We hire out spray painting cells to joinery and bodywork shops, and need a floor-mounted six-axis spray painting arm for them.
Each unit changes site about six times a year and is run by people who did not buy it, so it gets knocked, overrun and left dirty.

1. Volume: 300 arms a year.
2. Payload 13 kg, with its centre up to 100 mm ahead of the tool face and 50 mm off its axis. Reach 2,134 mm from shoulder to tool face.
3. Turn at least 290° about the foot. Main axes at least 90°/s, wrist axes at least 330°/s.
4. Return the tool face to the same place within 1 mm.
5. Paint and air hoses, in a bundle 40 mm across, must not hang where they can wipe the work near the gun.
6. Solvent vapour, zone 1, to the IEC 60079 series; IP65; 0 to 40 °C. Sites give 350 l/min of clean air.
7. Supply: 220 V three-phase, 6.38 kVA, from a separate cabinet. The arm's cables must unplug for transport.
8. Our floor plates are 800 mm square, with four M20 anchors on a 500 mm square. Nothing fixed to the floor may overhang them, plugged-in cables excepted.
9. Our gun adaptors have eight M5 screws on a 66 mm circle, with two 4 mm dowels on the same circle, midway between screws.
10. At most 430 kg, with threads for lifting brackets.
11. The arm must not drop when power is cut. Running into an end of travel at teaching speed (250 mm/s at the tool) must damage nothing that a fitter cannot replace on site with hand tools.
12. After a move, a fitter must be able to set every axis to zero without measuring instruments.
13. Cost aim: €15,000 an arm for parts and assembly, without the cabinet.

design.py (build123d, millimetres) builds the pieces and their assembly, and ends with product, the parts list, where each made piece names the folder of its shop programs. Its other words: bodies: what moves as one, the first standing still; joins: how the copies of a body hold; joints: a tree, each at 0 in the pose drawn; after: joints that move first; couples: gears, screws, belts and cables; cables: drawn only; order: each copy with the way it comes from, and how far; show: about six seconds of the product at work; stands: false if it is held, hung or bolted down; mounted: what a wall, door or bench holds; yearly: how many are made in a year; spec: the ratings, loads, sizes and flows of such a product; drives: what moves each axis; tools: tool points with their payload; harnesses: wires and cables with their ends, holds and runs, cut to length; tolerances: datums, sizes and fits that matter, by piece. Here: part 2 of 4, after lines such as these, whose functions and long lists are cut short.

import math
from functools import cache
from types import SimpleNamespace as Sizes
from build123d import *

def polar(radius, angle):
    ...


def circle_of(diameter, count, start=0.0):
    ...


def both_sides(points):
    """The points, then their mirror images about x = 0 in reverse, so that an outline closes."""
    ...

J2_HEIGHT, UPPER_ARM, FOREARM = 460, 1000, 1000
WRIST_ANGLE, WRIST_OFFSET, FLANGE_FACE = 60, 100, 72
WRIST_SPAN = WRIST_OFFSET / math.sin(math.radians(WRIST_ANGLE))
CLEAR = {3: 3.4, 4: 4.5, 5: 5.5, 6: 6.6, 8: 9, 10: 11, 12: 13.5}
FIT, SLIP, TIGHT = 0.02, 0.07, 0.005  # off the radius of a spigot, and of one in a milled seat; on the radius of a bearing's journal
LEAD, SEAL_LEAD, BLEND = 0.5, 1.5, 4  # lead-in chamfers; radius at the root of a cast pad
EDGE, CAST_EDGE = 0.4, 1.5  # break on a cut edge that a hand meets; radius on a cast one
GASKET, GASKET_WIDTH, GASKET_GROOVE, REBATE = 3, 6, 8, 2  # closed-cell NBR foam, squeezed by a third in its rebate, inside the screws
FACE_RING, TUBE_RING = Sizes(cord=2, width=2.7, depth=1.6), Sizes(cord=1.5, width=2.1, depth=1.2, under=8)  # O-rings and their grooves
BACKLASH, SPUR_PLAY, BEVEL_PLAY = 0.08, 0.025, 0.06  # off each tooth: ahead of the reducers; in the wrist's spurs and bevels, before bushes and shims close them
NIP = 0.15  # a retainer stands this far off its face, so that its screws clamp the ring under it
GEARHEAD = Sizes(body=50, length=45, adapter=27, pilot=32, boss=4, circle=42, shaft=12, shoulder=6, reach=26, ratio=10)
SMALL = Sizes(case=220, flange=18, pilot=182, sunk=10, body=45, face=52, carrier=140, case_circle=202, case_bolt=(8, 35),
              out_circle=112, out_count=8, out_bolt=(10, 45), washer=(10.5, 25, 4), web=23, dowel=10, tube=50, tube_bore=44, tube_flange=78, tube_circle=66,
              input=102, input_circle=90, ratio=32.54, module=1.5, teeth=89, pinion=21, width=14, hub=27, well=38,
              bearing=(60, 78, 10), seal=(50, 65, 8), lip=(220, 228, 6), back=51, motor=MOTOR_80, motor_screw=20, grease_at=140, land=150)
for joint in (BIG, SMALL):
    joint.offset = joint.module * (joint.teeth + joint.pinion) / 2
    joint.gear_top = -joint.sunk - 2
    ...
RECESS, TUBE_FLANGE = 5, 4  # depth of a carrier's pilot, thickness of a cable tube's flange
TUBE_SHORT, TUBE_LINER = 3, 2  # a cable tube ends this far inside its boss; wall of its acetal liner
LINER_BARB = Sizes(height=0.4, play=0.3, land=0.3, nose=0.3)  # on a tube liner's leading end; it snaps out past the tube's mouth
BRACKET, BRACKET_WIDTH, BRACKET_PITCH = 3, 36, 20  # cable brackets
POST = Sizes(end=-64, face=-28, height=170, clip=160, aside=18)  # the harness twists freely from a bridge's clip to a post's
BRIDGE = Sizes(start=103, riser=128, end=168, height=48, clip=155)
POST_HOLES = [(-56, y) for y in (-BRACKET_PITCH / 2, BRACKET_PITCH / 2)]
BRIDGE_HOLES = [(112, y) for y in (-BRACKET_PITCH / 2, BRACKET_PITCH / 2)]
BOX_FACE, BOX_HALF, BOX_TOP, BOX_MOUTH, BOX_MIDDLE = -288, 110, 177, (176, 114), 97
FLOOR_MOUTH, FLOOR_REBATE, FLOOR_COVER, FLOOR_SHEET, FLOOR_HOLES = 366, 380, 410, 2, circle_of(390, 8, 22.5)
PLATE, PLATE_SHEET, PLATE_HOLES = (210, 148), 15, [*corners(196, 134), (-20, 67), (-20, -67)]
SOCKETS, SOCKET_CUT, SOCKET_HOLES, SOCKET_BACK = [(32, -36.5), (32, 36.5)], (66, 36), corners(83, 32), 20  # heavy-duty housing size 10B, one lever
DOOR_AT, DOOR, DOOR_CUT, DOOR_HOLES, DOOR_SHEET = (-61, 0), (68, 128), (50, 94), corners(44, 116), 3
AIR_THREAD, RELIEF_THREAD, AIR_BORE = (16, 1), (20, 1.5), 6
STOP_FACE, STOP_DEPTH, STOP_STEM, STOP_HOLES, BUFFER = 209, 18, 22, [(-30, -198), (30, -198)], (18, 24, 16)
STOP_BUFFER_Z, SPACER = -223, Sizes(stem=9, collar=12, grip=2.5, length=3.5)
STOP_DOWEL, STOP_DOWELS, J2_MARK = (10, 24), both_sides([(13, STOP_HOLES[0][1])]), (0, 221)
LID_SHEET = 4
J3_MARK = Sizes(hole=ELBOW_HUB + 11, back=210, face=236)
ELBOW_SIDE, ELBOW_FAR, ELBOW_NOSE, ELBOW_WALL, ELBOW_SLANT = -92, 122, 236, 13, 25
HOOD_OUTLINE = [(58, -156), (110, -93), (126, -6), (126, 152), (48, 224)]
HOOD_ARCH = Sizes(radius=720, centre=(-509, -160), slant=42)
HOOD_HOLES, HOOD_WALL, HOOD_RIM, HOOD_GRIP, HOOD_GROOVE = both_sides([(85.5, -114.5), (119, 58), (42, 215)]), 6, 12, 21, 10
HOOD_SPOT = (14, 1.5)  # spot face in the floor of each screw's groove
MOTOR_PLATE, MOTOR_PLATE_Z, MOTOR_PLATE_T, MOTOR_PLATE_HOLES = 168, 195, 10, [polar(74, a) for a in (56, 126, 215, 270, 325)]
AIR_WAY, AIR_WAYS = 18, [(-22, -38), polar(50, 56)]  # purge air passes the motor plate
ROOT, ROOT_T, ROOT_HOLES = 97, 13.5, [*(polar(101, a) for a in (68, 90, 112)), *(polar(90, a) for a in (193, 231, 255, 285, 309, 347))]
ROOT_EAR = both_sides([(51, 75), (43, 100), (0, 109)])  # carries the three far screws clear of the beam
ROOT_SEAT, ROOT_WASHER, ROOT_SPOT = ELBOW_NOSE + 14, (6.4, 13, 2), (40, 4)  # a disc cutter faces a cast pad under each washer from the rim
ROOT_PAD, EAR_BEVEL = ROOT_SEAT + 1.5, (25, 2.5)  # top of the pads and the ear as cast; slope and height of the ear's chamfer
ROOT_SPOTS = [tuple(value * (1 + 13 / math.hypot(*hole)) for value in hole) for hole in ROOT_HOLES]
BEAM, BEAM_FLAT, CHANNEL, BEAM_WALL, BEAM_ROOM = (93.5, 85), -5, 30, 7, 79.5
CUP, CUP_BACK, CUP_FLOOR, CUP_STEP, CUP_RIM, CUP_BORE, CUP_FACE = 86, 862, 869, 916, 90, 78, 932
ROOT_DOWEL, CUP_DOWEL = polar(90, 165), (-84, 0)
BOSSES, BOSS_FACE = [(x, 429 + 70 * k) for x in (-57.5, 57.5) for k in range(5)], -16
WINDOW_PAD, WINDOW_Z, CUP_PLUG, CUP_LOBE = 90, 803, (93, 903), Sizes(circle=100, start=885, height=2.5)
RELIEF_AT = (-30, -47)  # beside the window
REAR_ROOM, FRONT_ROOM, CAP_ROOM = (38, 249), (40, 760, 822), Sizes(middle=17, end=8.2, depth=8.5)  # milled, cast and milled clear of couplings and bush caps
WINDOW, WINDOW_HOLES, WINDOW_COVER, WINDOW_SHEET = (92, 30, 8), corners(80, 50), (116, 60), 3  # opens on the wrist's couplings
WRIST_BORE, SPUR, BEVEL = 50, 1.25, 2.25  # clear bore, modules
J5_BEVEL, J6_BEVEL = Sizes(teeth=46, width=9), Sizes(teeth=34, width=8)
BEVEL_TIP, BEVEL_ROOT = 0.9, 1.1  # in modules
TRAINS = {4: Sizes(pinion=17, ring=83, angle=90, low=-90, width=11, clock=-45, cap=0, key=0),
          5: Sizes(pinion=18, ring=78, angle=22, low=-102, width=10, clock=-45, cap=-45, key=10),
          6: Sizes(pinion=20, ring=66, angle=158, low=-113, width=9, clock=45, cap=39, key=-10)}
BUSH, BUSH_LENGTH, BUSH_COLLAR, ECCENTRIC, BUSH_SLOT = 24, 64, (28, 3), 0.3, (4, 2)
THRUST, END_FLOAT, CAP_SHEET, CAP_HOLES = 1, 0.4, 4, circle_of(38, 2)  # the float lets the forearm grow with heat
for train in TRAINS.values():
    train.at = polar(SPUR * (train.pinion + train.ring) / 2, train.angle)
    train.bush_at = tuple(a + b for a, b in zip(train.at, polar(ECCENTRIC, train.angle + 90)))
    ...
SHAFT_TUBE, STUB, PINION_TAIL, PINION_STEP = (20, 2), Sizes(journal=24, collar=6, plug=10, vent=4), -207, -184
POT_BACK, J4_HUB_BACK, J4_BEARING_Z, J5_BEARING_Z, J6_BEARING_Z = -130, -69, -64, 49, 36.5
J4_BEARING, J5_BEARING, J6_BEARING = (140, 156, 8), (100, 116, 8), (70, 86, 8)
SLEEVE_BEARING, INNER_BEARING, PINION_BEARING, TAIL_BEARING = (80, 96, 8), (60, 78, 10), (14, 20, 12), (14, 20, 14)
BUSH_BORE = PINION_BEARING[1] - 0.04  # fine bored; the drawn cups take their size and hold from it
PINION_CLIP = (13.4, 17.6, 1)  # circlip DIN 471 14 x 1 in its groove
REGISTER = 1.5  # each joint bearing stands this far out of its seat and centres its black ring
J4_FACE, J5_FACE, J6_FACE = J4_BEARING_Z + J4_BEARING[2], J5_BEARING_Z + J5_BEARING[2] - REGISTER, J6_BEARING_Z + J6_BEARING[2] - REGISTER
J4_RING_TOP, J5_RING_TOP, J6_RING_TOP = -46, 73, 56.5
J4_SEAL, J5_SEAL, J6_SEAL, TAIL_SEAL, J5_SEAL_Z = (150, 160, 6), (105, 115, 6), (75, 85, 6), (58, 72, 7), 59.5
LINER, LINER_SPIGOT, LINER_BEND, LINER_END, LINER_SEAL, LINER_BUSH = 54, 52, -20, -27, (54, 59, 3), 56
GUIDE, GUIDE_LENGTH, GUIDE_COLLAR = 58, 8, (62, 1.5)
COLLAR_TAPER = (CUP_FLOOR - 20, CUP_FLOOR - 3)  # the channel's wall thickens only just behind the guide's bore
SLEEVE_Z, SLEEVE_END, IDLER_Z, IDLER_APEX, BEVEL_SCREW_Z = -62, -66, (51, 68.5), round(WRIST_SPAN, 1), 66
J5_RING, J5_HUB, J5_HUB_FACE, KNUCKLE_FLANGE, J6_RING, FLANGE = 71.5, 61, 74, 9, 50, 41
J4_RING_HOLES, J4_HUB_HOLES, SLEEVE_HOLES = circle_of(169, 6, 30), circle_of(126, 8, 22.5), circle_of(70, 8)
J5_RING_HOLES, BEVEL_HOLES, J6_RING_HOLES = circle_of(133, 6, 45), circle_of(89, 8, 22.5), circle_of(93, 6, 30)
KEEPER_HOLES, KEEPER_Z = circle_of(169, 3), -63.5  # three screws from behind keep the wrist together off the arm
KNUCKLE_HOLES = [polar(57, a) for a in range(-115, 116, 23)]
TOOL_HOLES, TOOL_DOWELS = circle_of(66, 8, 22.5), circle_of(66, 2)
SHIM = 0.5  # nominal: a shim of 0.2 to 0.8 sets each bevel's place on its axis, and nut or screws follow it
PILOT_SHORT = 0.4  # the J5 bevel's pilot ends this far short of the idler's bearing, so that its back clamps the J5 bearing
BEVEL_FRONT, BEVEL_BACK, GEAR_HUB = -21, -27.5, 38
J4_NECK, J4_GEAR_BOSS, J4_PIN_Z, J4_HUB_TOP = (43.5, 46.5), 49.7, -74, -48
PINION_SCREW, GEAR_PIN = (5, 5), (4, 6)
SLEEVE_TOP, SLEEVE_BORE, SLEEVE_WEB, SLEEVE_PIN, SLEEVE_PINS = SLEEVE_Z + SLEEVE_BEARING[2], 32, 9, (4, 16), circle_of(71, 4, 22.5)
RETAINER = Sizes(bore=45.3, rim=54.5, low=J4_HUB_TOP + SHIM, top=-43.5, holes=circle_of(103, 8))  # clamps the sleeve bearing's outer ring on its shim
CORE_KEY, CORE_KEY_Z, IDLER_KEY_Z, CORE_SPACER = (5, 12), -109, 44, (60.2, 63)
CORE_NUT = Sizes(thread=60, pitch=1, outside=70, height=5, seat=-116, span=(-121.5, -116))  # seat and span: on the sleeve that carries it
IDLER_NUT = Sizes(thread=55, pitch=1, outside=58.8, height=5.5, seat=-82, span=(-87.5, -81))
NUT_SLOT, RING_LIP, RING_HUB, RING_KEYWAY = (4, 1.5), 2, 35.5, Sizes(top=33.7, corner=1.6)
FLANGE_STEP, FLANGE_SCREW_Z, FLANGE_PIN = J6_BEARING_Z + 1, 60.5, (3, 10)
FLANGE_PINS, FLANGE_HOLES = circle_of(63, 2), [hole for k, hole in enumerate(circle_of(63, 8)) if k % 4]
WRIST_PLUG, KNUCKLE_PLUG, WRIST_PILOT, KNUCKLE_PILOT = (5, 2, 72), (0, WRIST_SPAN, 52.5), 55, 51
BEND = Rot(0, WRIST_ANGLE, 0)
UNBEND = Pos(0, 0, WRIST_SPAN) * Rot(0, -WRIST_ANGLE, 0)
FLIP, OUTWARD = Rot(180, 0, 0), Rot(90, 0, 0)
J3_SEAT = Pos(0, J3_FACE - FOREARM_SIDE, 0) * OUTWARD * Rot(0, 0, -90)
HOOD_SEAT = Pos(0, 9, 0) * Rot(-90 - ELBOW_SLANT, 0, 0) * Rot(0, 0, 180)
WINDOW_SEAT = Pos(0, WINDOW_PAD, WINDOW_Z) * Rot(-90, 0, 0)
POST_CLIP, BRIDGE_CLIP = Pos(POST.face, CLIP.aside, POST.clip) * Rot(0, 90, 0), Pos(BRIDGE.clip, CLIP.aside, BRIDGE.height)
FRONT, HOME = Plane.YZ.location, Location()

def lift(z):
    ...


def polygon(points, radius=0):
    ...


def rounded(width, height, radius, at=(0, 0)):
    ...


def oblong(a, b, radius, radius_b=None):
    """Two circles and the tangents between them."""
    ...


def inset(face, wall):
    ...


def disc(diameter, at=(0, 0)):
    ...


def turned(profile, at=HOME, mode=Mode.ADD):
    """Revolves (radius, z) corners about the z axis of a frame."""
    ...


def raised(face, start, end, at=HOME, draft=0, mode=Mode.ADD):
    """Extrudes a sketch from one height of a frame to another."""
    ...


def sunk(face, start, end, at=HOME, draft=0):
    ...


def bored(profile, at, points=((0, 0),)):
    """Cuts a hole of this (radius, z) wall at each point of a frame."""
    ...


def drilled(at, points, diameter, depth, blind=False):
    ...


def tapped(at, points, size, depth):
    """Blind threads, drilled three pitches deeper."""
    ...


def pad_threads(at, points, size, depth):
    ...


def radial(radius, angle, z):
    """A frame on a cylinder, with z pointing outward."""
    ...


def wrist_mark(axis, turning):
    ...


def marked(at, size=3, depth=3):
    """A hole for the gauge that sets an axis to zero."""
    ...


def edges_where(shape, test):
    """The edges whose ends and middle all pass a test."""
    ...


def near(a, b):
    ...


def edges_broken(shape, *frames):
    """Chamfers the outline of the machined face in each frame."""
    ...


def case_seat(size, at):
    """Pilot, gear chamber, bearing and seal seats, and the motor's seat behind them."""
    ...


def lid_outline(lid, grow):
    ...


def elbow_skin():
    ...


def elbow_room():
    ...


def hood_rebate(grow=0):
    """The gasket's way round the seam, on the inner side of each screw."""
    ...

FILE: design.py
def make_elbow_housing():
    with BuildPart() as part:
        add(elbow_skin())
        add(elbow_room(), mode=Mode.SUBTRACT)
        case_seat(SMALL, J3_SEAT)
        bored([(MOTOR_PLATE / 2 + LEAD, ELBOW_NOSE), (MOTOR_PLATE / 2, ELBOW_NOSE - LEAD), (MOTOR_PLATE / 2, MOTOR_PLATE_Z)], HOME)
        drilled(lift(MOTOR_PLATE_Z), MOTOR_PLATE_HOLES, 5, 16)
        drilled(lift(MOTOR_PLATE_Z), AIR_WAYS[:1], AIR_WAY, 16)
        tapped(lift(ELBOW_NOSE), ROOT_HOLES, 6, 18)
        drilled(lift(ELBOW_NOSE), [ROOT_DOWEL], 6, 12, blind=True)
        sunk(flat(hood_rebate(), [hood_rebate(-HOOD_GROOVE)]), 0, -REBATE, HOOD_SEAT)
        tapped(HOOD_SEAT, HOOD_HOLES, 5, 10.5)
        drilled(OUTWARD * lift(121), [(0, J3_MARK.hole)], 8, 12, blind=True)  # J3 zero mark
    return part.part


def hood_body(wall):
    """The hood in the elbow's coordinates: drawn up from the seam, with arched shoulders and a top that is highest over the J3 motor."""
    outline = polygon(both_sides(HOOD_OUTLINE))
    top = [(112, 215), (140, 70), (170, -95), (170, -160), (130, -192)]
    with BuildPart() as body:
        raised(inset(outline, wall), 0, 250, HOOD_SEAT, 1.2)
        for (y0, z0), (y1, z1) in zip(top, top[1:]):
            split(bisect_by=Plane((0, y0, z0), z_dir=(0, z0 - z1, y1 - y0)).offset(-wall), keep=Keep.BOTTOM)
        for side in (1, -1):
            raised(Pos(HOOD_ARCH.centre) * Rot(0, 0, 180) * disc(2 * (HOOD_ARCH.radius - wall)), -300, 300, Rot(0, 0, side * HOOD_ARCH.slant) * FRONT, mode=Mode.INTERSECT)
        seam = Plane(HOOD_SEAT)
        fillet([edge for edge in body.edges() if seam.to_local_coords(edge.center()).Z > 1], 10 - wall)
    return body.part


@cache
def hood_room():
    outline = polygon(both_sides(HOOD_OUTLINE))
    with BuildPart() as room:
        add(HOOD_SEAT.inverse() * hood_body(HOOD_WALL))
        for hole in HOOD_HOLES:
            turned([(0, 0), (11, 0), (16, 230), (0, 230)], Pos(*hole), Mode.SUBTRACT)
        sunk(flat(outline, [inset(outline, HOOD_RIM)]), 0, HOOD_WALL)  # leaves a rim that presses the gasket
    return room.part


@cache
def hood_casting():
    floor = HOOD_GRIP + HOOD_SPOT[1]
    with BuildPart() as part:
        add(HOOD_SEAT.inverse() * hood_body(0))
        add(hood_room(), mode=Mode.SUBTRACT)
        for x, y in HOOD_HOLES:  # a groove over each screw
            turned([(0, 0), (6.8, 0), (6.3, floor), (0, floor)], Pos(x, y))
            turned([(0, floor), (7.5, floor), (11.5, 230), (0, 230)], Pos(x, y), Mode.SUBTRACT)
    return part.part


def make_elbow_hood():
    with BuildPart() as part:
        add(hood_casting())
        drilled(lift(HOOD_GRIP + HOOD_SPOT[1]), HOOD_HOLES, *HOOD_SPOT)
        drilled(lift(HOOD_GRIP), HOOD_HOLES, CLEAR[5], HOOD_GRIP)
    return part.part


# ---- Forearm
def beam_section(radius, flat, channel, corner):
    """Half a ring round the hose channel."""
    with BuildSketch() as sketch:
        with Locations(Rot(0, 0, -90)):
            Circle(radius)
        with Locations(Pos(0, BEAM_FLAT) * Rot(0, 0, -90)):
            Circle(channel, mode=Mode.SUBTRACT)
        with Locations((0, flat)):
            Rectangle(300, 300, align=(Align.CENTER, Align.MAX), mode=Mode.SUBTRACT)
        fillet([v for v in sketch.vertices() if near(v.Y, flat)], corner)
    return sketch.face()


@cache
def forearm_skin():
    start = ELBOW_NOSE + ROOT_T
    with BuildPart() as skin:
        turned([(0, CUP_BACK), (CUP, CUP_BACK), (CUP, CUP_STEP - 3), (CUP_RIM, CUP_STEP + 2), (CUP_RIM, CUP_FACE), (0, CUP_FACE)], Rot(0, 0, 180))
        fillet(edges_where(skin, lambda p: near(p.Z, CUP_BACK)), 7)
        for k in range(len(J4_RING_HOLES)):  # a low lobe under each of the wrist's screws
            foot = CUP - CUP_LOBE.circle / 2
            turned([(0, CUP_LOBE.start), (foot - 0.2, CUP_LOBE.start), (foot + CUP_LOBE.height, CUP_STEP + 2), (0, CUP_STEP + 2)],
                   Rot(0, 0, 30 + 60 * k) * Pos(-CUP_LOBE.circle / 2, 0))
        loft([lift(z) * beam_section(radius, BEAM_FLAT, CHANNEL, -BEAM_FLAT) for z, radius in zip((start, CUP_FLOOR), BEAM)], ruled=True)
        turned([(0, ELBOW_NOSE), (ROOT, ELBOW_NOSE), (ROOT, start, 1), (0, start)], Rot(0, 0, 180))
        for x in (-57.5, 57.5):  # gussets at both ends
            for foot, tip in ((start - 2, start + 140), (CUP_BACK + 2, CUP_BACK - 96)):
                ends = [(foot, oblong((x, 2), (x, -45), 9, 4)), (tip, oblong((x, 2), (x, -1), 3, 2.5))]
                loft([lift(z) * face for z, face in ends], ruled=True)
                fillet([edge for edge in skin.edges(Select.NEW) if edge.center().Z > start + 1], 3)
        fillet(edges_where(skin, lambda p: near(p.Z, start) and math.hypot(p.X, p.Y) < BEAM[0] + 1), 2)
        raised(polygon(ROOT_EAR), ELBOW_NOSE, ROOT_PAD - EAR_BEVEL[1])
        raised(polygon(ROOT_EAR), ROOT_PAD - EAR_BEVEL[1], ROOT_PAD, draft=EAR_BEVEL[0])
        for hole in ROOT_HOLES[3:]:
            raised(disc(ROOT_WASHER[1] + 0.4, hole), start - 1.5, ROOT_PAD, draft=8)
        for boss in BOSSES:  # hose clamp bosses
            turned([(0, 0), (12, 0), (12, -BEAM_FLAT - 0.5), (8.5, -BEAM_FLAT + 3), (7, -BOSS_FACE), (0, -BOSS_FACE)], OUTWARD * Pos(*boss))
        raised(rounded(128, 66, 4, (0, WINDOW_Z)), -45, -WINDOW_PAD, OUTWARD, 3)
        fillet(skin.edges(Select.NEW), 2)
        turned([(0, FRONT_ROOM[1] - 60), (23, FRONT_ROOM[1] - 60), (26.5, FRONT_ROOM[1] + 15), (0, FRONT_ROOM[1] + 15)], Pos(*TRAINS[4].at) * Rot(0, 0, -90))  # over the J4 coupling
        raised(disc(33, RELIEF_AT), -25, 0, WINDOW_SEAT, 5)  # relief valve's boss
        raised(disc(22, (0, CUP_PLUG[1])), CUP - 3, CUP_PLUG[0], FRONT, 12)
        for x in (-72, 72):  # lifting pads
            raised(rounded(28, 30, 3, (x, start + 8)), -25, -56, OUTWARD, 2)
    return skin.part


@cache
def forearm_room():
    with BuildPart() as room:
        raised(beam_section(BEAM_ROOM, BEAM_FLAT + BEAM_WALL, CHANNEL + BEAM_WALL, 5), ELBOW_NOSE - 20, CUP_FLOOR + 1)
        raised(rounded(*WINDOW), -35, 10, WINDOW_SEAT)
        size, start, end = FRONT_ROOM
        for n in (4, 6):
            turned([(0, start), (size / 2, start, 4), (size / 2, end, 3.5), (0, end)], Pos(*TRAINS[n].at) * Rot(0, 0, TRAINS[n].angle - 90))
        collar, (start, end) = CHANNEL + BEAM_WALL + 0.5, COLLAR_TAPER  # round the hose guide
        turned([(0, start), (CHANNEL, start), (collar, end), (collar, CUP_FACE), (0, CUP_FACE)], Rot(0, 0, -90), Mode.SUBTRACT)
    return room.part


def cover_rebate(grow=0):
    return window_rebate(WINDOW, WINDOW[2], grow)


def cap_room(train):
    """Round a bush cap and its screws, within the cup's bore."""
    middle = polar(min(math.hypot(*train.at), CUP_BORE - CAP_ROOM.middle - 0.1), train.angle)
    with BuildSketch() as sketch:
        for hole in around([train.bush_at], circle_of(math.dist(*CAP_HOLES), 2, train.cap)):
            add(oblong(middle, hole, CAP_ROOM.middle, CAP_ROOM.end))
    return sketch.face()


def make_forearm():
    spigot = MOTOR_PLATE / 2 - SLIP
    with BuildPart() as part:
        add(forearm_skin())
        turned([(0, ELBOW_NOSE - 5), (spigot, ELBOW_NOSE - 5, LEAD), (spigot, ELBOW_NOSE), (0, ELBOW_NOSE)])
        edges_broken(part, lift(ELBOW_NOSE) * FLIP, lift(CUP_FACE), WINDOW_SEAT)
        add(forearm_room(), mode=Mode.SUBTRACT)
        bored([(CUP_BORE + LEAD, CUP_FACE), (CUP_BORE, CUP_FACE - LEAD), (CUP_BORE, CUP_FLOOR), (GUIDE_COLLAR[0] / 2, CUP_FLOOR),
               (GUIDE_COLLAR[0] / 2, CUP_FLOOR - GUIDE_COLLAR[1]), (GUIDE / 2, CUP_FLOOR - GUIDE_COLLAR[1]), (GUIDE / 2, CUP_FLOOR - GUIDE_LENGTH - 0.5)], HOME)
        for train in TRAINS.values():
            sunk(disc(REAR_ROOM[0], train.at), ELBOW_NOSE - 5, REAR_ROOM[1])
            sunk(cap_room(train), CUP_FLOOR, CUP_FLOOR - CAP_ROOM.depth)
        drilled(lift(ROOT_SEAT + ROOT_SPOT[1]), ROOT_SPOTS, *ROOT_SPOT)
        drilled(lift(ROOT_SEAT), ROOT_HOLES, CLEAR[6], ROOT_SEAT - ELBOW_NOSE)
        drilled(lift(ELBOW_NOSE) * FLIP, [(ROOT_DOWEL[0], -ROOT_DOWEL[1])], 6, 9, blind=True)
        tapped(lift(CUP_FACE), J4_RING_HOLES, 5, 10)
        drilled(lift(CUP_FACE), [CUP_DOWEL], 4, 9, blind=True)
        pad_threads(OUTWARD * lift(-BOSS_FACE), BOSSES, 6, 10)
        sunk(cover_rebate(), 0, -REBATE, WINDOW_SEAT)
        tapped(WINDOW_SEAT, WINDOW_HOLES, 4, 10.5)
        drilled(WINDOW_SEAT, [RELIEF_AT], RELIEF_THREAD[0], 25)
        drilled(FRONT * lift(CUP_PLUG[0]), [(0, CUP_PLUG[1])], 8, 16)
    return part.part


# ---- Wrist housings
def bent(start, end, radii):
    """A pipe bend from z = -start round to the oblique axis, which it meets at the distance end."""
    turn = math.radians(WRIST_ANGLE)
    ends = [Vector(0, 0, -start), Vector(math.sin(turn), 0, math.cos(turn)) * end]
    with BuildPart() as bend:
        for k, radius in enumerate(radii):
            t = k / (len(radii) - 1)
            with BuildSketch(Plane(Pos(ends[0] * (1 - t) ** 2 + ends[1] * t ** 2) * Rot(0, WRIST_ANGLE * t, 0))):
                Circle(radius)
        loft()
    return bend.part


@cache
def wrist_housing_skin():
    with BuildPart() as skin:
        add(bent(46, J5_FACE - 2, (75, 75, 74, 72.5, 71)))
        turned([(0, J4_FACE), (J4_SEAL[0] / 2, J4_FACE, SEAL_LEAD), (J4_SEAL[0] / 2, J4_RING_TOP), (0, J4_RING_TOP)])
        raised(disc(142), J5_FACE - 2, J5_FACE, BEND)
    return skin.part


@cache
def wrist_housing_room():
    return bent(39, 41, (60, 63, 63, 62, 60))


def make_wrist_housing():
    seat = J5_BEARING[1] / 2
    with BuildPart() as part:
        add(wrist_housing_skin())
        edges_broken(part, BEND * lift(J5_FACE))
        add(wrist_housing_room(), mode=Mode.SUBTRACT)
        bored([(WRIST_PILOT + LEAD, J4_FACE), (WRIST_PILOT, J4_FACE + LEAD), (WRIST_PILOT, -38)], HOME)
        bored([(seat + LEAD, J5_FACE), (seat, J5_FACE - LEAD), (seat, J5_BEARING_Z), (seat - 3, J5_BEARING_Z), (seat - 3, 40)], BEND)
        tapped(lift(J4_FACE) * FLIP, J4_HUB_HOLES, 5, 9)
        tapped(BEND * lift(J5_FACE), J5_RING_HOLES, 4, 8.5)
        bored([(9, 6), (9, 0), (4, 0), (4, -16)], OUTWARD * Pos(*WRIST_PLUG))
        marked(wrist_mark(4, True), depth=4)
    return part.part

@cache
def knuckle_skin():
    top = J5_HUB_FACE + KNUCKLE_FLANGE
    with BuildPart() as skin:
        add(lift(WRIST_SPAN) * Rot(0, 0, 180) * bent(WRIST_SPAN - top + 2, J6_FACE - 2, (52, 52.6, 52.7, 52, J6_RING + 0.5)))
        raised(disc(2 * J6_RING + 1), J6_FACE - 2, J6_FACE, UNBEND)
        raised(disc(22), -6, 0, OUTWARD * Pos(*KNUCKLE_PLUG), 10)
        turned([(0, J5_HUB_FACE), (J5_HUB + 1, J5_HUB_FACE), (J5_HUB + 1, top + 0.2), (45, top + 4.5), (0, top + 4.5)])
    return skin.part


@cache
def knuckle_room():
    return lift(WRIST_SPAN) * Rot(0, 0, 180) * bent(38, 33, (43, 44, 45, 44.5, 42.5))


def make_knuckle():
    seat = J6_BEARING[1] / 2
    with BuildPart() as part:
        add(knuckle_skin())
        edges_broken(part, lift(J5_HUB_FACE) * FLIP, UNBEND * lift(J6_FACE))
        add(knuckle_room(), mode=Mode.SUBTRACT)
        bored([(KNUCKLE_PILOT + LEAD, J5_HUB_FACE), (KNUCKLE_PILOT, J5_HUB_FACE + LEAD), (KNUCKLE_PILOT, J5_HUB_FACE + 4)], HOME)
        bored([(seat + 0.3, J6_FACE), (seat, J6_FACE - 0.3), (seat, J6_BEARING_Z), (seat - 2.5, J6_BEARING_Z), (seat - 2.5, 32)], UNBEND)
        bored([(4, 66), (4, 0), (CLEAR[4] / 2, 0), (CLEAR[4] / 2, -KNUCKLE_FLANGE)], lift(J5_HUB_FACE + KNUCKLE_FLANGE), KNUCKLE_HOLES)  # the spot facer flutes the body at the two end screws
        tapped(UNBEND * lift(J6_FACE), J6_RING_HOLES, 3, 7.2)
        bored([(10, 6), (10, 0), (4, 0), (4, -14)], OUTWARD * Pos(*KNUCKLE_PLUG))
        marked(wrist_mark(5, True))
    return part.part


# ---- Teeth
def flank(module, teeth, radii, backlash):
    """Angles in degrees from a tooth's middle to its 20 degree involute flank."""
    pitch = module * teeth / 2
    base = pitch * math.cos(math.radians(20))
    involute = lambda radius: math.tan(angle := math.acos(min(base / radius, 1))) - angle
    return [math.degrees((math.pi * module / 4 - backlash / 2) / pitch + involute(pitch) - involute(radius)) for radius in radii]


def tip_of(module, teeth):
    return module * (teeth / 2 + 1)


def hobbed(module, teeth, low, high, backlash=BACKLASH):
    """Cuts the gaps of a spur gear; a tooth stands on +x."""
    pitch = module * teeth / 2
    root, tip = pitch - 1.25 * module, tip_of(module, teeth) + 0.1 * module
    foot = max(root, pitch * math.cos(math.radians(20)))
    radii = (foot, (foot + tip) / 2, tip)
    wall = [(radius, 180 / teeth - angle) for radius, angle in zip(radii, flank(module, teeth, radii, backlash))]
    with BuildSketch() as gap:
        with BuildLine():
            for side in (1, -1):
                ThreePointArc(*(polar(radius, side * angle) for radius, angle in wall))
                if foot > root:
                    Line(polar(root, side * wall[0][1]), polar(foot, side * wall[0][1]))
            Line(polar(root, wall[0][1]), polar(root, -wall[0][1]))
            ThreePointArc(*(polar(tip, side * wall[-1][1]) for side in (1, 0, -1)))
        make_face()
    cutter = Solid.extrude(lift(low) * gap.face(), (0, 0, high - low))
    add([Rot(0, 0, 360 * (k + 0.5) / teeth) * cutter for k in range(teeth)], mode=Mode.SUBTRACT)


def bevel_point(bevel, across, above, inward=0):
    """A point of a tooth gap: across it, above the pitch cone, and inward from the heel. The cone's apex is the origin."""
    s, c = math.sin(math.radians(WRIST_ANGLE)), math.cos(math.radians(WRIST_ANGLE))
    cone = BEVEL * bevel.teeth / 2 / s
    return Vector(cone * s + above * c, across, above * s - cone * c) * (1 - inward / cone)


def bevel_flank(bevel, heights):
    """Half the gap's width at the heel, at heights above the pitch cone."""
    teeth = bevel.teeth / math.cos(math.radians(WRIST_ANGLE))
    radii = [BEVEL * teeth / 2 + height for height in heights]
    return [(radius * math.radians(180 / teeth - angle), height) for radius, height, angle in zip(radii, heights, flank(BEVEL, teeth, radii, BEVEL_PLAY))]


def bevel_crown(bevel, back, front):
    """The blank's profile over the teeth, from its back round the tips to its front face."""
    heel, toe = (bevel_point(bevel, 0, BEVEL_TIP * BEVEL, inward) for inward in (0, bevel.width))
    return [(heel.X, back), (heel.X, heel.Z), (toe.X, toe.Z), (toe.X - (toe.Z - front) / math.tan(math.radians(WRIST_ANGLE)), front)]


def bevel_teeth(bevel, phase=0):
    """Cuts the gaps of a straight bevel gear; phase in pitches, from a gap on +x."""
    wall = bevel_flank(bevel, (-BEVEL_ROOT * BEVEL, 0, (BEVEL_TIP + 0.1) * BEVEL))
    ends = []
    for inward in (-5, bevel.width + 2):
        left, right = ([bevel_point(bevel, side * across, above, inward) for across, above in wall] for side in (1, -1))
        ends.append(Wire([Edge.make_three_point_arc(*left), Edge.make_line(left[2], right[2]), Edge.make_three_point_arc(*right[::-1]), Edge.make_line(right[0], left[0])]))
    cutter = Solid.make_loft(ends, ruled=True)
    add([Rot(0, 0, 360 * (k + phase) / bevel.teeth) * cutter for k in range(bevel.teeth)], mode=Mode.SUBTRACT)


def gear_pins():
    return [radial(J4_GEAR_BOSS, 120 * k, J4_PIN_Z) for k in range(3)]


def pinned():
    for frame in gear_pins():
        drilled(frame, [(0, 0)], GEAR_PIN[0], 2 * GEAR_PIN[1])


def keyway_top(shaft, key):
    return shaft / 2 + key / 2 - 0.2  # DIN 6885


def keyed(shaft, key, low, high):
    sunk(polygon([(0, -key / 2), (keyway_top(shaft, key), -key / 2), (keyway_top(shaft, key), key / 2), (0, key / 2)]), low, high)


def hexagon(across_flats):
    return polygon(circle_of(across_flats / math.cos(math.pi / 6), 6))


def groove(wall, floor, middle, width):
    """Four corners of a turned profile, upward."""
    return [(wall, middle - width / 2), (floor, middle - width / 2), (floor, middle + width / 2), (wall, middle + width / 2)]


def make_turned(profile):
    with BuildPart() as part:
        turned(profile)
    return part.part


# ---- Pieces of the main joints
def centre_gear_profile(size):
    bore, seat, tip, low, top = size.tube / 2 + 1.5, size.bearing[0] / 2 + TIGHT, tip_of(size.module, size.teeth), size.gear_low, size.gear_top
    return [(bore, low - 12, LEAD), (seat, low - 12, LEAD), (seat, low - 2), (seat + 3, low - 2), (seat + 3, low), (tip, low, LEAD), (tip, top, LEAD),
            (size.input / 2, top, LEAD), (size.input / 2, top - 2), (bore, top - 2, LEAD)]


def make_centre_gear(size):
    with BuildPart() as part:
        turned(centre_gear_profile(size))
        hobbed(size.module, size.teeth, size.gear_low, size.gear_top)
        bored([(CLEAR[5] / 2, size.gear_top), (CLEAR[5] / 2, size.gear_top - 8), (5, size.gear_top - 8), (5, size.gear_low)], HOME, size.gear_holes)
        drilled(lift(size.gear_top), size.puller_holes, CLEAR[5], size.width)
    return part.part


def motor_pinion_profile(size):
    bore, tip, start = size.motor.shaft / 2, tip_of(size.module, size.pinion), size.motor.shoulder - size.back
    return [(bore, start, LEAD), (size.hub / 2, start, LEAD), (size.hub / 2, size.gear_low - 1), (tip, size.gear_low - 1, LEAD),
            (tip, size.gear_top + 1, 1), (bore, size.gear_top + 1, LEAD)]


def pinion_set_screw(size):
    return radial(size.hub / 2, 180, size.gear_low - 9)


def make_motor_pinion(size):
    with BuildPart() as part:
        turned(motor_pinion_profile(size))
        hobbed(size.module, size.pinion, size.gear_low - 1, size.gear_top + 1)
        keyed(size.motor.shaft, size.motor.key[0], -size.back, 0)
        drilled(pinion_set_screw(size), [(0, 0)], 5, 9)
    return part.part


def cable_tube_profile(size):
    bore, skin, end, top = size.tube_bore / 2, size.tube / 2, TUBE_SHORT - size.back, size.face + TUBE_FLANGE
    return [(bore, end, 1), (skin, end, 1), *groove(skin, skin - TUBE_RING.depth, size.face - TUBE_RING.under, TUBE_RING.width), (skin, size.face),
            (size.tube_flange / 2, size.face), (size.tube_flange / 2, top, LEAD), (bore, top, LEAD)]


def make_cable_tube(size):
    with BuildPart() as part:
        turned(cable_tube_profile(size))
        drilled(lift(size.face + TUBE_FLANGE), size.tube_holes, CLEAR[4], TUBE_FLANGE)
    return part.part


def tube_liner_profile(size):
    """Keeps the harness off the steel, at both mouths too. Its lip and its barb hold it in the tube both ways."""
    skin, bore, lip = size.tube_bore / 2 + 2 * FIT, size.tube_bore / 2 - TUBE_LINER, size.tube / 2 - 0.5
    end, top = TUBE_SHORT - size.back, size.face + TUBE_FLANGE + TUBE_LINER
    barb, catch = size.tube_bore / 2 + LINER_BARB.height, size.face + TUBE_FLANGE + LINER_BARB.play
    return [(bore, end - TUBE_LINER, 1.5), (lip, end - TUBE_LINER), (lip, end), (skin, end), (skin, catch), (barb, catch), (barb, catch + LINER_BARB.land),
            (skin - LINER_BARB.nose, top), (bore, top, 1)]


def bent_strip(path):
    """The side view of a cable bracket: sheet bent along a middle line."""
    with BuildSketch() as side:
        with BuildLine():
            FilletPolyline(*path, radius=1.5 * BRACKET)
            offset(amount=BRACKET / 2, kind=Kind.INTERSECTION)
        make_face()
    return side.face()


def make_cable_post():
    with BuildPart() as part:
        raised(bent_strip([(POST.end - 5, BRACKET / 2), (POST.face - BRACKET / 2, BRACKET / 2), (POST.face - BRACKET / 2, POST.height + 5)]), -BRACKET_WIDTH / 2, BRACKET_WIDTH / 2, OUTWARD)
        split(bisect_by=Plane.YZ.offset(POST.end))
        split(bisect_by=Plane.XY.offset(POST.height), keep=Keep.BOTTOM)
        drilled(POST_CLIP, [(0, 0)], 5, BRACKET)
        drilled(lift(BRACKET), POST_HOLES, CLEAR[5], BRACKET)
    return part.part


def make_cable_bridge():
    top = BRIDGE.height - BRACKET / 2
    with BuildPart() as part:
        raised(bent_strip([(BRIDGE.start - 5, BRACKET / 2), (BRIDGE.riser, BRACKET / 2), (BRIDGE.riser, top), (BRIDGE.end + 5, top)]), -BRACKET_WIDTH / 2, BRACKET_WIDTH / 2, OUTWARD)
        split(bisect_by=Plane.YZ.offset(BRIDGE.start))
        split(bisect_by=Plane.YZ.offset(BRIDGE.end), keep=Keep.BOTTOM)
        drilled(BRIDGE_CLIP, [(0, 0)], 5, BRACKET)
        drilled(lift(BRACKET), BRIDGE_HOLES, CLEAR[5], BRACKET)
    return part.part


# ---- Stops
def stop_outline():
    (x, z), low = STOP_HOLES[1], STOP_BUFFER_Z - BUFFER[1] / 2
    return polygon(both_sides([(STOP_STEM, low - 2), (STOP_STEM, z - 9), (x + 10, z - 9), (x + 10, z + 9)]), 3.2)


def make_stop_block():
    with BuildPart() as part:
        raised(stop_outline(), 0, STOP_DEPTH)
        bored([(7, STOP_DEPTH), (7, STOP_DEPTH - 7), (CLEAR[8] / 2, STOP_DEPTH - 7), (CLEAR[8] / 2, 0)], HOME, STOP_HOLES)
        for side in (1, -1):
            tapped(Pos(side * STOP_STEM, STOP_BUFFER_Z, STOP_DEPTH / 2) * Rot(0, side * 90, 0), [(0, 0)], 5, 10)
        drilled(Rot(0, 180, 0), STOP_DOWELS, STOP_DOWEL[0], 13, blind=True)
    return part.part


def make_buffer():
    with BuildPart() as part:
        raised(rounded(*BUFFER[:2], 3), 0, BUFFER[2])
        bored([(SPACER.collar / 2, BUFFER[2]), (SPACER.collar / 2, SPACER.grip + 0.4), (SPACER.stem / 2, SPACER.grip + 0.4), (SPACER.stem / 2, 0)], HOME)
    return part.part


def buffer_sleeve_profile():
    """The screw clamps this sleeve, whose collar pinches the buffer."""
    bore, stem, collar = CLEAR[5] / 2, SPACER.stem / 2, SPACER.collar / 2
    return [(bore, 0), (stem, 0, 0.2), (stem, SPACER.grip), (collar, SPACER.grip), (collar, SPACER.length), (bore, SPACER.length)]


# ---- Wrist drive
def motor_plate_profile():
    return [(0, 0), (MOTOR_PLATE / 2 - SLIP, 0, LEAD), (MOTOR_PLATE / 2 - SLIP, MOTOR_PLATE_T, LEAD), (0, MOTOR_PLATE_T)]


def make_motor_plate():
    with BuildPart() as part:
        turned(motor_plate_profile())
        top = lift(MOTOR_PLATE_T)
        drilled(top, MOTOR_PLATE_HOLES, CLEAR[5], MOTOR_PLATE_T)
        drilled(top, AIR_WAYS, AIR_WAY, MOTOR_PLATE_T)
        for train in TRAINS.values():
            drilled(top, [train.at], GEARHEAD.pilot, MOTOR_PLATE_T)
            drilled(top, train.holes, CLEAR[4], MOTOR_PLATE_T)
    return part.part


def shaft_stub_profile():
    """A journal for a coupling, and a plug that is welded into the drive tube."""
    vent, journal, skin, plug = STUB.vent / 2, GEARHEAD.shaft / 2 - TIGHT, SHAFT_TUBE[0] / 2, SHAFT_TUBE[0] / 2 - SHAFT_TUBE[1] - 0.05
    seam = STUB.journal + STUB.collar
    return [(vent, 0), (journal, 0, LEAD), (journal, STUB.journal, 1), (skin, STUB.journal, 1), (skin, seam), (plug, seam), (plug, seam + STUB.plug, LEAD), (vent, seam + STUB.plug)]


def make_tube(diameter, wall, length):
    with BuildPart() as part:
        with BuildSketch():
            Circle(diameter / 2)
            Circle(diameter / 2 - wall, mode=Mode.SUBTRACT)
        extrude(amount=length)
    return part.part


def pinion_shaft_profile(train):
    race, tip, low, high = PINION_BEARING[0] / 2, tip_of(SPUR, train.pinion), train.low - 1, train.low + train.width + 1
    tail, clip = GEARHEAD.shaft / 2 - TIGHT, train.bush_low - THRUST - END_FLOAT
    return [(0, PINION_TAIL), (tail, PINION_TAIL, 2), (tail, PINION_STEP), (race, PINION_STEP, LEAD), *groove(race, PINION_CLIP[0] / 2, clip - 0.55, 1.1),
            (race, low), (tip, low, LEAD), (tip, high, 1), (0, high)]


def make_pinion_shaft(train):
    with BuildPart() as part:
        turned(pinion_shaft_profile(train))
        hobbed(SPUR, train.pinion, train.low - 1, train.low + train.width + 1, SPUR_PLAY)
    return part.part


def bush_blank_profile(train):
    skin, collar, back = BUSH / 2 - FIT / 2, BUSH_COLLAR[0] / 2, POT_BACK - train.bush_low
    return [(0, 0), (skin, 0, LEAD), (skin, back - NIP), (collar, back - NIP), (collar, back + BUSH_COLLAR[1]), (skin, back + BUSH_COLLAR[1]),
            (skin, BUSH_LENGTH, 0.3), (0, BUSH_LENGTH)]


def make_eccentric_bush(train):
    seat = BUSH_BORE / 2
    with BuildPart() as part:
        turned(bush_blank_profile(train))
        bored([(seat + 0.3, BUSH_LENGTH), (seat, BUSH_LENGTH - 0.3), (seat, 0.3), (seat + 0.3, 0)], HOME, [(0, -ECCENTRIC)])
        sunk(oblong((0, -BUSH), (0, BUSH), BUSH_SLOT[0] / 2), 0, BUSH_SLOT[1])  # a hook spanner turns it to set the backlash
    return part.part


def bush_cap_face():
    """Clamps the collar of an eccentric bush against the wrist base."""
    with BuildSketch() as outline:
        for hole in CAP_HOLES:
            add(oblong((0, 0), hole, BUSH_COLLAR[0] / 2 + 1, 5))
    return flat(outline.face(), [disc(BUSH + 0.4)], [(CLEAR[4], CAP_HOLES)])


def cap_seat(train):
    return Pos(*train.bush_at, POT_BACK) * Rot(0, 0, train.cap) * FLIP


def wrist_base_profile():
    seat, face, top = J4_BEARING[1] / 2, CUP_FACE - FOREARM, J4_FACE - REGISTER
    return [(36, POT_BACK, LEAD), (CUP_BORE - SLIP, POT_BACK, 1), (CUP_BORE - SLIP, face), (CUP_RIM, face, EDGE), (CUP_RIM, top, EDGE), (seat, top, LEAD), (seat, J4_BEARING_Z),
            (75.5, J4_BEARING_Z), (75.5, -70), (68.5, -70), (68.5, -75.5), (54.5, -75.5), (54.5, TRAINS[4].low - 2), (52, TRAINS[4].low - 2),
            (52, TRAINS[5].low - 2), (44, TRAINS[5].low - 2), (44, POT_BACK + 8), (36, POT_BACK + 8)]


def pinion_pocket(train):
    return math.ceil(2 * tip_of(SPUR, train.pinion) + 2 * ECCENTRIC) / 2 + 0.25


def make_wrist_base():
    with BuildPart() as part:
        turned(wrist_base_profile())
        for train in TRAINS.values():
            pocket, collar, seat = pinion_pocket(train), BUSH_COLLAR[0] / 2 + 0.25, POT_BACK + BUSH_COLLAR[1]
            bored([(pocket, J4_HUB_BACK), (pocket, train.bush_top), (BUSH / 2, train.bush_top), (BUSH / 2, seat), (collar, seat), (collar, POT_BACK)], HOME, [train.bush_at])
            tapped(cap_seat(train), CAP_HOLES, 4, 9)
        bored([(4, CUP_FACE - FOREARM), (4, KEEPER_Z), (CLEAR[4] / 2, KEEPER_Z), (CLEAR[4] / 2, J4_FACE)], HOME, KEEPER_HOLES)
        drilled(lift(J4_FACE), J4_RING_HOLES, CLEAR[5], 14)
        drilled(lift(J4_FACE), [CUP_DOWEL], 4, 14)
        drilled(radial(CUP_BORE, 0, CUP_PLUG[1] - FOREARM), [(0, 0)], 5, 28)  # grease way
    return part.part


def j4_gear_hub_profile():
    seat, bore, floor = J4_BEARING[0] / 2, SLEEVE_BEARING[1] / 2, SLEEVE_Z - SHIM
    inside, neck, pilot, low, face = J4_NECK[0], J4_NECK[1] + FIT, WRIST_PILOT - 2 * FIT, TRAINS[4].low, J4_FACE - NIP
    return [(inside, low, LEAD), (neck, low, LEAD), (neck, J4_HUB_BACK), (73.5, J4_HUB_BACK, LEAD), (73.5, J4_BEARING_Z), (seat, J4_BEARING_Z),
            (seat, face, LEAD), (pilot, face), (pilot, J4_HUB_TOP, LEAD), (bore, J4_HUB_TOP, LEAD),
            (bore, floor), (RETAINER.bore, floor), (RETAINER.bore, floor - 1), (inside, floor - 2.5)]


def make_j4_gear_hub():
    with BuildPart() as part:
        turned(j4_gear_hub_profile())
        pinned()
        drilled(lift(J4_FACE), J4_HUB_HOLES, CLEAR[5], J4_FACE - J4_HUB_BACK)
        tapped(lift(J4_HUB_TOP), RETAINER.holes, 3, 7)
    return part.part


def retainer_profile():
    nose = SLEEVE_BEARING[1] / 2 - 2 * FIT
    return [(RETAINER.bore, SLEEVE_TOP), (nose, SLEEVE_TOP, 0.3), (nose, RETAINER.low), (RETAINER.rim, RETAINER.low), (RETAINER.rim, RETAINER.top, LEAD),
            (RETAINER.bore, RETAINER.top, LEAD)]


def make_retainer():
    with BuildPart() as part:
        turned(retainer_profile())
        drilled(lift(RETAINER.top), RETAINER.holes, CLEAR[3], RETAINER.top - RETAINER.low)
    return part.part


def j4_ring_gear_profile():
    """A piece of its own, so that the hob runs out freely; it is pressed on the hub and pinned."""
    train = TRAINS[4]
    tip, high = tip_of(SPUR, train.ring), train.low + train.width
    return [(J4_NECK[1], train.low, LEAD), (tip, train.low, LEAD), (tip, high), (J4_GEAR_BOSS, high), (J4_GEAR_BOSS, J4_HUB_BACK), (J4_NECK[1], J4_HUB_BACK, LEAD)]


def make_j4_ring_gear():
    train = TRAINS[4]
    with BuildPart() as part:
        turned(j4_ring_gear_profile())
        hobbed(SPUR, train.ring, train.low, train.low + train.width, SPUR_PLAY)
        pinned()
    return part.part


def j5_ring_gear_profile():
    train, seat = TRAINS[5], INNER_BEARING[1] / 2
    tip, high, socket = tip_of(SPUR, train.ring), train.low + train.width, SLEEVE_BEARING[0] / 2 + FIT
    return [(seat, train.low, LEAD), (tip, train.low, LEAD), (tip, high), (43, high), (43, SLEEVE_Z), (socket, SLEEVE_Z, LEAD), (socket, SLEEVE_END),
            (SLEEVE_BORE, SLEEVE_END), (SLEEVE_BORE, SLEEVE_END - SLEEVE_WEB), (seat - 1, SLEEVE_END - SLEEVE_WEB), (seat - 1, high), (seat, high)]


def make_j5_ring_gear():
    train = TRAINS[5]
    with BuildPart() as part:
        turned(j5_ring_gear_profile())
        hobbed(SPUR, train.ring, train.low, train.low + train.width, SPUR_PLAY)
        drilled(lift(SLEEVE_END), SLEEVE_HOLES, CLEAR[3], SLEEVE_WEB)
        drilled(lift(SLEEVE_END), SLEEVE_PINS, SLEEVE_PIN[0], SLEEVE_WEB)
    return part.part


def j6_ring_gear_profile():
    train, bore = TRAINS[6], INNER_BEARING[0] / 2 + FIT
    tip, high = tip_of(SPUR, train.ring), train.low + train.width
    return [(bore, CORE_NUT.seat, LEAD), (GEAR_HUB, CORE_NUT.seat, LEAD), (GEAR_HUB, train.low), (tip, train.low, LEAD), (tip, high), (36, high),
            (33, TRAINS[5].low), (bore, TRAINS[5].low, LEAD)]


def make_j6_ring_gear():
    train = TRAINS[6]
    with BuildPart() as part:
        turned(j6_ring_gear_profile())
        hobbed(SPUR, train.ring, train.low, train.low + train.width, SPUR_PLAY)
        keyed(INNER_BEARING[0], CORE_KEY[0], CORE_NUT.seat, TRAINS[5].low)
    return part.part


def j5_sleeve_profile():
    """It ends short of its ring gear, so that the screws clamp the bearing's inner ring between the two; four pins carry the torque."""
    seat, bore, end, front = SLEEVE_BEARING[0] / 2, INNER_BEARING[1] / 2, SLEEVE_END + NIP, BEVEL_BACK - SHIM
    return [(SLEEVE_BORE, end), (seat, end, LEAD), (seat, SLEEVE_TOP), (43, SLEEVE_TOP), (43, -36), *bevel_crown(J5_BEVEL, -36, front),
            (bore, front, LEAD), (bore, front - INNER_BEARING[2]), (36, front - INNER_BEARING[2]), (36, front - 12), (SLEEVE_BORE, front - 12)]


def make_j5_sleeve():
    with BuildPart() as part:
        turned(j5_sleeve_profile())
        bevel_teeth(J5_BEVEL, 0.5)
        tapped(lift(SLEEVE_END + NIP) * FLIP, SLEEVE_HOLES, 3, 8)
        for pin in SLEEVE_PINS:
            drilled(Pos(*pin, SLEEVE_END) * FLIP, [(0, 0)], SLEEVE_PIN[0], 8, blind=True)
    return part.part


def j5_bevel_profile():
    back, end, bore, pilot = -J5_BEARING_Z, PILOT_SHORT - IDLER_Z[0], RING_HUB + 1, INNER_BEARING[1] / 2 - FIT
    return [(bore, end), (pilot, end, 0.2), (pilot, back), *bevel_crown(J5_BEVEL, back, -28), (41, -28), (41, -33), (bore, -33)]


def make_j5_bevel():
    with BuildPart() as part:
        turned(j5_bevel_profile())
        bevel_teeth(J5_BEVEL)
        tapped(lift(-J5_BEARING_Z) * FLIP, BEVEL_HOLES, 4, 9)
    return part.part


def liner_seat():
    """The mouth of a J6 bevel: a lip seal, and behind it the bore for the bush that carries the end of a hose liner."""
    seal, floor = LINER_SEAL[1] / 2, BEVEL_FRONT - LINER_SEAL[2]
    return [(seal, BEVEL_FRONT), (seal, floor), (LINER_BUSH / 2, floor)]


def liner_bush_profile(seat):
    bore, skin, top = LINER / 2 + SLIP, seat / 2 + 2 * FIT, BEVEL_FRONT - LINER_SEAL[2]
    return [(bore, BEVEL_BACK), (skin, BEVEL_BACK, 0.3), (skin, top), (bore, top, 0.3)]


def liner_sleeve_profile():
    """A hard, ground track for seal and bush, bonded on each end of a hose liner."""
    bore = LINER_SPIGOT / 2 + 0.1
    return [(bore, LINER_END), (LINER / 2, LINER_END, LEAD), (LINER / 2, LINER_BEND), (bore, LINER_BEND)]


def make_hose_liner():
    """A bend that keeps the hoses off the bevel teeth, and the grease out of the bore. Its two ends keep it from turning."""
    with BuildPart() as part:
        with BuildLine(Plane.XZ):
            TangentArc((0, LINER_BEND), polar(-LINER_BEND, 90 - WRIST_ANGLE), tangent=(0, 1))
        with BuildSketch(Plane.XY.offset(LINER_BEND)):
            Circle(LINER / 2)
            Circle(WRIST_BORE / 2, mode=Mode.SUBTRACT)
        sweep()
        for end in (HOME, BEND * FLIP):
            raised(flat(disc(LINER_SPIGOT), [disc(WRIST_BORE)]), LINER_BEND, LINER_END, end)
    return part.part


def bevel_head(shoulder):
    """From a sleeve's bearing shoulder over its teeth and back into its bore."""
    return [(INNER_BEARING[0] / 2 + TIGHT, shoulder), (33, shoulder), (33, -27), *bevel_crown(J6_BEVEL, -27, BEVEL_FRONT), *liner_seat(),
            (LINER_BUSH / 2, BEVEL_BACK), (WRIST_BORE / 2, BEVEL_BACK)]


def core_key_seat(middle):
    return FRONT * Pos(0, middle, INNER_BEARING[0] / 2 - 3)  # DIN 6885


def j6_sleeve_profile():
    track, thread, seat, (start, end) = TAIL_SEAL[0] / 2, CORE_NUT.thread / 2, INNER_BEARING[0] / 2 + TIGHT, CORE_NUT.span
    return [(WRIST_BORE / 2, POT_BACK, 1.5), (track, POT_BACK, 1), (track, start), (thread, start + 0.7), (thread, end), (thread - 0.8, end), (thread - 0.8, end + 2),
            (seat, end + 2), *bevel_head(BEVEL_BACK)]


def make_j6_sleeve():
    with BuildPart() as part:
        turned(j6_sleeve_profile())
        bevel_teeth(J6_BEVEL, 0.5)
        sunk(key_outline(CORE_KEY), 0, CORE_KEY[0], core_key_seat(CORE_KEY_Z))
    return part.part


def idler_profile():
    thread, end, step = IDLER_NUT.thread / 2, IDLER_NUT.span[0], IDLER_NUT.seat + RING_LIP + 2 * SHIM
    return [(WRIST_BORE / 2, end, 0.8), (thread, end, 0.7), (thread, step), (INNER_BEARING[0] / 2 + TIGHT, step, LEAD),
            *bevel_head(IDLER_Z[1] + INNER_BEARING[2] + SHIM - IDLER_APEX)]


def make_idler():
    with BuildPart() as part:
        turned(idler_profile())
        bevel_teeth(J6_BEVEL)
        sunk(key_outline(CORE_KEY), 0, CORE_KEY[0], core_key_seat(IDLER_KEY_Z - IDLER_APEX))
    return part.part


def bevel_ring_profile():
    """The idler's second bevel: the nut bears on the lip in its bore, and draws its hub against shim and bearing."""
    bore, eye, back, lip = INNER_BEARING[0] / 2 + FIT, IDLER_NUT.thread / 2 + 0.2, SHIM - IDLER_Z[0], -IDLER_APEX - IDLER_NUT.seat
    return [(bore, back, LEAD), (RING_HUB, back, 1), (RING_HUB, -27), *bevel_crown(J6_BEVEL, -27, BEVEL_FRONT), (LINER_SEAL[1] / 2, BEVEL_FRONT),
            (LINER_SEAL[1] / 2, lip), (eye, lip), (eye, lip - RING_LIP), (bore, lip - RING_LIP)]


def ring_keyway():
    """Outline and floor of the bevel ring's keyway. It is blind, so it is end milled, with its round corners above the key."""
    return rounded(14, CORE_KEY[0], RING_KEYWAY.corner, (RING_KEYWAY.top - 7, 0)), CORE_KEY[1] / 2 + 2 * SHIM - IDLER_KEY_Z


def make_bevel_ring():
    with BuildPart() as part:
        turned(bevel_ring_profile())
        bevel_teeth(J6_BEVEL)
        sunk(ring_keyway()[0], -IDLER_Z[0], ring_keyway()[1])
    return part.part


def flange_bevel_profile():
    """Its screws clamp the J6 bearing's inner ring through the shim; the land that centres the shim stays clear of the flange."""
    back, land, top = SHIM - J6_BEARING_Z, J6_BEARING[0] / 2 - 0.1, SHIM - FLANGE_STEP
    return [(LINER_BUSH / 2, top, LEAD), (land, top, 0.3), (land, back), (GEAR_HUB, back), (GEAR_HUB, -27), *bevel_crown(J6_BEVEL, -27, BEVEL_FRONT), *liner_seat()]


def make_flange_bevel():
    back = lift(SHIM - FLANGE_STEP) * FLIP
    with BuildPart() as part:
        turned(flange_bevel_profile())
        bevel_teeth(J6_BEVEL, 0.5)
        tapped(back, FLANGE_HOLES, 3, 8)
        drilled(back, FLANGE_PINS, FLANGE_PIN[0], 6, blind=True)
    return part.part


def ring_profile(bore, outside, length):
    return [(bore / 2, 0), (outside / 2, 0, 0.2), (outside / 2, length, 0.2), (bore / 2, length)]


def spacer_lengths():
    """Between the inner rings of the J6 sleeve and of the idler. Each is ground short of the gap that is gauged between them with the pair's end play taken up,
    so that the nut preloads the pair. They are drawn as long as the span of the outer rings."""
    return (BEVEL_BACK - SHIM - 2 * INNER_BEARING[2] - TRAINS[5].low, IDLER_Z[1] - IDLER_Z[0] - INNER_BEARING[2])


def make_ring_nut(nut):
    """A pegged tube spanner turns it; it is set with thread lock."""
    with BuildPart() as part:
        turned(ring_profile(nut.thread, nut.outside, nut.height))
        for turn in (0, 90):
            sunk(oblong(*circle_of(2 * nut.outside, 2, turn), NUT_SLOT[0] / 2), nut.height - NUT_SLOT[1], nut.height)
    return part.part


def j5_hub_profile():
    seat, bore, top, track = J5_BEARING[0] / 2, INNER_BEARING[1] / 2, J5_BEARING_Z + J5_BEARING[2], J5_SEAL[0] / 2
    low, flange = J5_BEARING_Z + NIP, J5_SEAL_Z + J5_SEAL[2] + 0.5
    return [(bore, low, LEAD), (seat, low, LEAD), (seat, top), (track, top, 0.8), (track, flange), (J5_HUB, flange, LEAD),
            (J5_HUB, J5_HUB_FACE), (KNUCKLE_PILOT - 2 * FIT, J5_HUB_FACE), (KNUCKLE_PILOT - 2 * FIT, J5_HUB_FACE + 3.5, LEAD), (bore, J5_HUB_FACE + 3.5, LEAD), (bore, IDLER_Z[1]),
            (36, IDLER_Z[1]), (36, IDLER_Z[0] + INNER_BEARING[2]), (bore, IDLER_Z[0] + INNER_BEARING[2])]


def make_j5_hub():
    with BuildPart() as part:
        turned(j5_hub_profile())
        bored([(4, 80), (4, BEVEL_SCREW_Z), (CLEAR[4] / 2, BEVEL_SCREW_Z), (CLEAR[4] / 2, J5_BEARING_Z)], HOME, BEVEL_HOLES)
        drilled(lift(J5_HUB_FACE), KNUCKLE_HOLES, 4, 9)
    return part.part


# ---- Black rings and tool flange
def j4_ring_profile():
    seat, low = J4_BEARING[1] / 2 + FIT, J4_FACE - REGISTER + NIP
    return [(seat, low, 0.3), (CUP_RIM, low, EDGE), (CUP_RIM, J4_RING_TOP, 1), (J4_SEAL[1] / 2, J4_RING_TOP, 0.3), (J4_SEAL[1] / 2, J4_RING_TOP - J4_SEAL[2]),
            (75.5, J4_RING_TOP - J4_SEAL[2]), (75.5, J4_FACE), (seat, J4_FACE)]


def j5_ring_profile():
    seat, low, top = J5_BEARING[1] / 2 + FIT, J5_FACE + NIP, J5_FACE + REGISTER
    bore, pocket, mouth = J5_HUB + 0.3, J5_SEAL[1] / 2, J5_SEAL_Z + J5_SEAL[2]
    return [(seat, low, 0.3), (J5_RING, low, EDGE), (J5_RING, J5_RING_TOP, 1), (bore, J5_RING_TOP, LEAD), (bore, mouth), (pocket, mouth, 0.3),
            (pocket, J5_SEAL_Z), (55.3, J5_SEAL_Z), (55.3, top), (seat, top)]

def j6_ring_profile():
    seat, top, pocket = J6_BEARING[1] / 2 + FIT, J6_FACE + REGISTER, J6_SEAL[1] / 2
    return [(seat, J6_FACE + NIP, 0.3), (J6_RING, J6_FACE + NIP, EDGE), (J6_RING, J6_RING_TOP, LEAD), (pocket, J6_RING_TOP, 0.3), (pocket, J6_RING_TOP - J6_SEAL[2]),
            (40.3, J6_RING_TOP - J6_SEAL[2]), (40.3, top), (seat, top)]


def make_joint_ring(axis, profile, holes, screw, keepers=()):
    heights = [corner[1] for corner in profile]
    with BuildPart() as part:
        turned(profile)
        drilled(lift(max(heights)), holes, CLEAR[screw], max(heights) - min(heights))
        marked(wrist_mark(axis, False))
        if keepers:
            tapped(lift(min(heights)) * FLIP, keepers, 4, 7)
    return part.part


def tool_flange_profile():
    bore, hub, seat, track, top = WRIST_BORE / 2, LINER_BUSH / 2 - FIT / 2, J6_BEARING[0] / 2 + TIGHT, J6_SEAL[0] / 2, J6_FACE + REGISTER
    return [(bore, 0.5 - BEVEL_BACK, 1), (hub, 0.5 - BEVEL_BACK, LEAD), (hub, FLANGE_STEP), (seat, FLANGE_STEP, LEAD), (seat, top), (track, top, LEAD),
            (track, J6_RING_TOP + 0.5), (FLANGE, J6_RING_TOP + 0.5), (FLANGE, FLANGE_FACE, 1), (bore, FLANGE_FACE, 2)]


def make_tool_flange():
    with BuildPart() as part:
        turned(tool_flange_profile())
        bored([(3, FLANGE_FACE), (3, FLANGE_SCREW_Z), (CLEAR[3] / 2, FLANGE_SCREW_Z), (CLEAR[3] / 2, FLANGE_STEP)], HOME, FLANGE_HOLES)
        drilled(lift(FLANGE_STEP) * FLIP, FLANGE_PINS, FLANGE_PIN[0], FLANGE_PIN[1] / 2, blind=True)
        tapped(lift(FLANGE_FACE), TOOL_HOLES, 5, 10)
        drilled(lift(FLANGE_FACE), TOOL_DOWELS, 4, 8, blind=True)
        marked(wrist_mark(6, True))
    return part.part


def hose_guide_profile():
    """Pressed into the cup's floor; should the PTFE creep, its collar is shut in under the wrist."""
    stem, collar = GUIDE / 2 + 2 * FIT, GUIDE_COLLAR[0] / 2 - 0.2
    return [(WRIST_BORE / 2, -GUIDE_LENGTH, 2.5), (stem, -GUIDE_LENGTH, LEAD), (stem, -GUIDE_COLLAR[1]), (collar, -GUIDE_COLLAR[1]), (collar, 0), (WRIST_BORE / 2, 0, 1)]


# ---- Flat pieces: an outline, openings, and holes by diameter
def flat(outline, openings=(), holes=()):
    with BuildSketch() as sketch:
        add(outline)
        for opening in openings:
            add(opening, mode=Mode.SUBTRACT)
        for diameter, points in holes:
            with Locations(*points):
                Circle(diameter / 2, mode=Mode.SUBTRACT)
    return sketch.face()


def make_sheet(face, thickness):
    with BuildPart() as part:
        raised(face, 0, thickness)
    return part.part


def around(places, points):
    return [(x + u, y + v) for x, y in places for u, v in points]


def lid_face(lid):
    return flat(lid_outline(lid, 1), holes=[(CLEAR[6], lid.holes)])


def make_lid(lid):
    with BuildPart() as part:
        raised(lid_face(lid), 0, LID_SHEET)
        edges_broken(part, FLIP, lift(LID_SHEET))
    return part.part


def gasket_face(rebate, *lid):
    return flat(rebate(*lid, -0.2), [rebate(*lid, -GASKET_WIDTH)])


def tail_gasket_face():
    """It lies between the tail seal's back and the cup's floor, and shuts the purged room off from the hose channel."""
    return flat(disc(TAIL_SEAL[1] - 0.4), [disc(GUIDE_COLLAR[0] - 1)])


def floor_cover_face():
    return flat(disc(FLOOR_COVER), holes=[(CLEAR[5], FLOOR_HOLES)])


def window_cover_face():
    return flat(rounded(*WINDOW_COVER, 4), holes=[(CLEAR[4], WINDOW_HOLES)])


def window_rebate(window, corner, grow):
    margin = GASKET_WIDTH + grow
    return rounded(window[0] + 2 * margin, window[1] + 2 * margin, corner + margin)


def plate_rebate(grow=0):
    return window_rebate(BOX_MOUTH, 8, grow)


def door_rebate(grow=0):
    return window_rebate(DOOR_CUT, 3, grow)


def connector_plate_face():
    return flat(rounded(*PLATE, 6), [*(rounded(*SOCKET_CUT, 2, place) for place in SOCKETS), rounded(*DOOR_CUT, 3, DOOR_AT)])


def plate_threads():
    return around(SOCKETS, SOCKET_HOLES) + around([DOOR_AT], DOOR_HOLES)
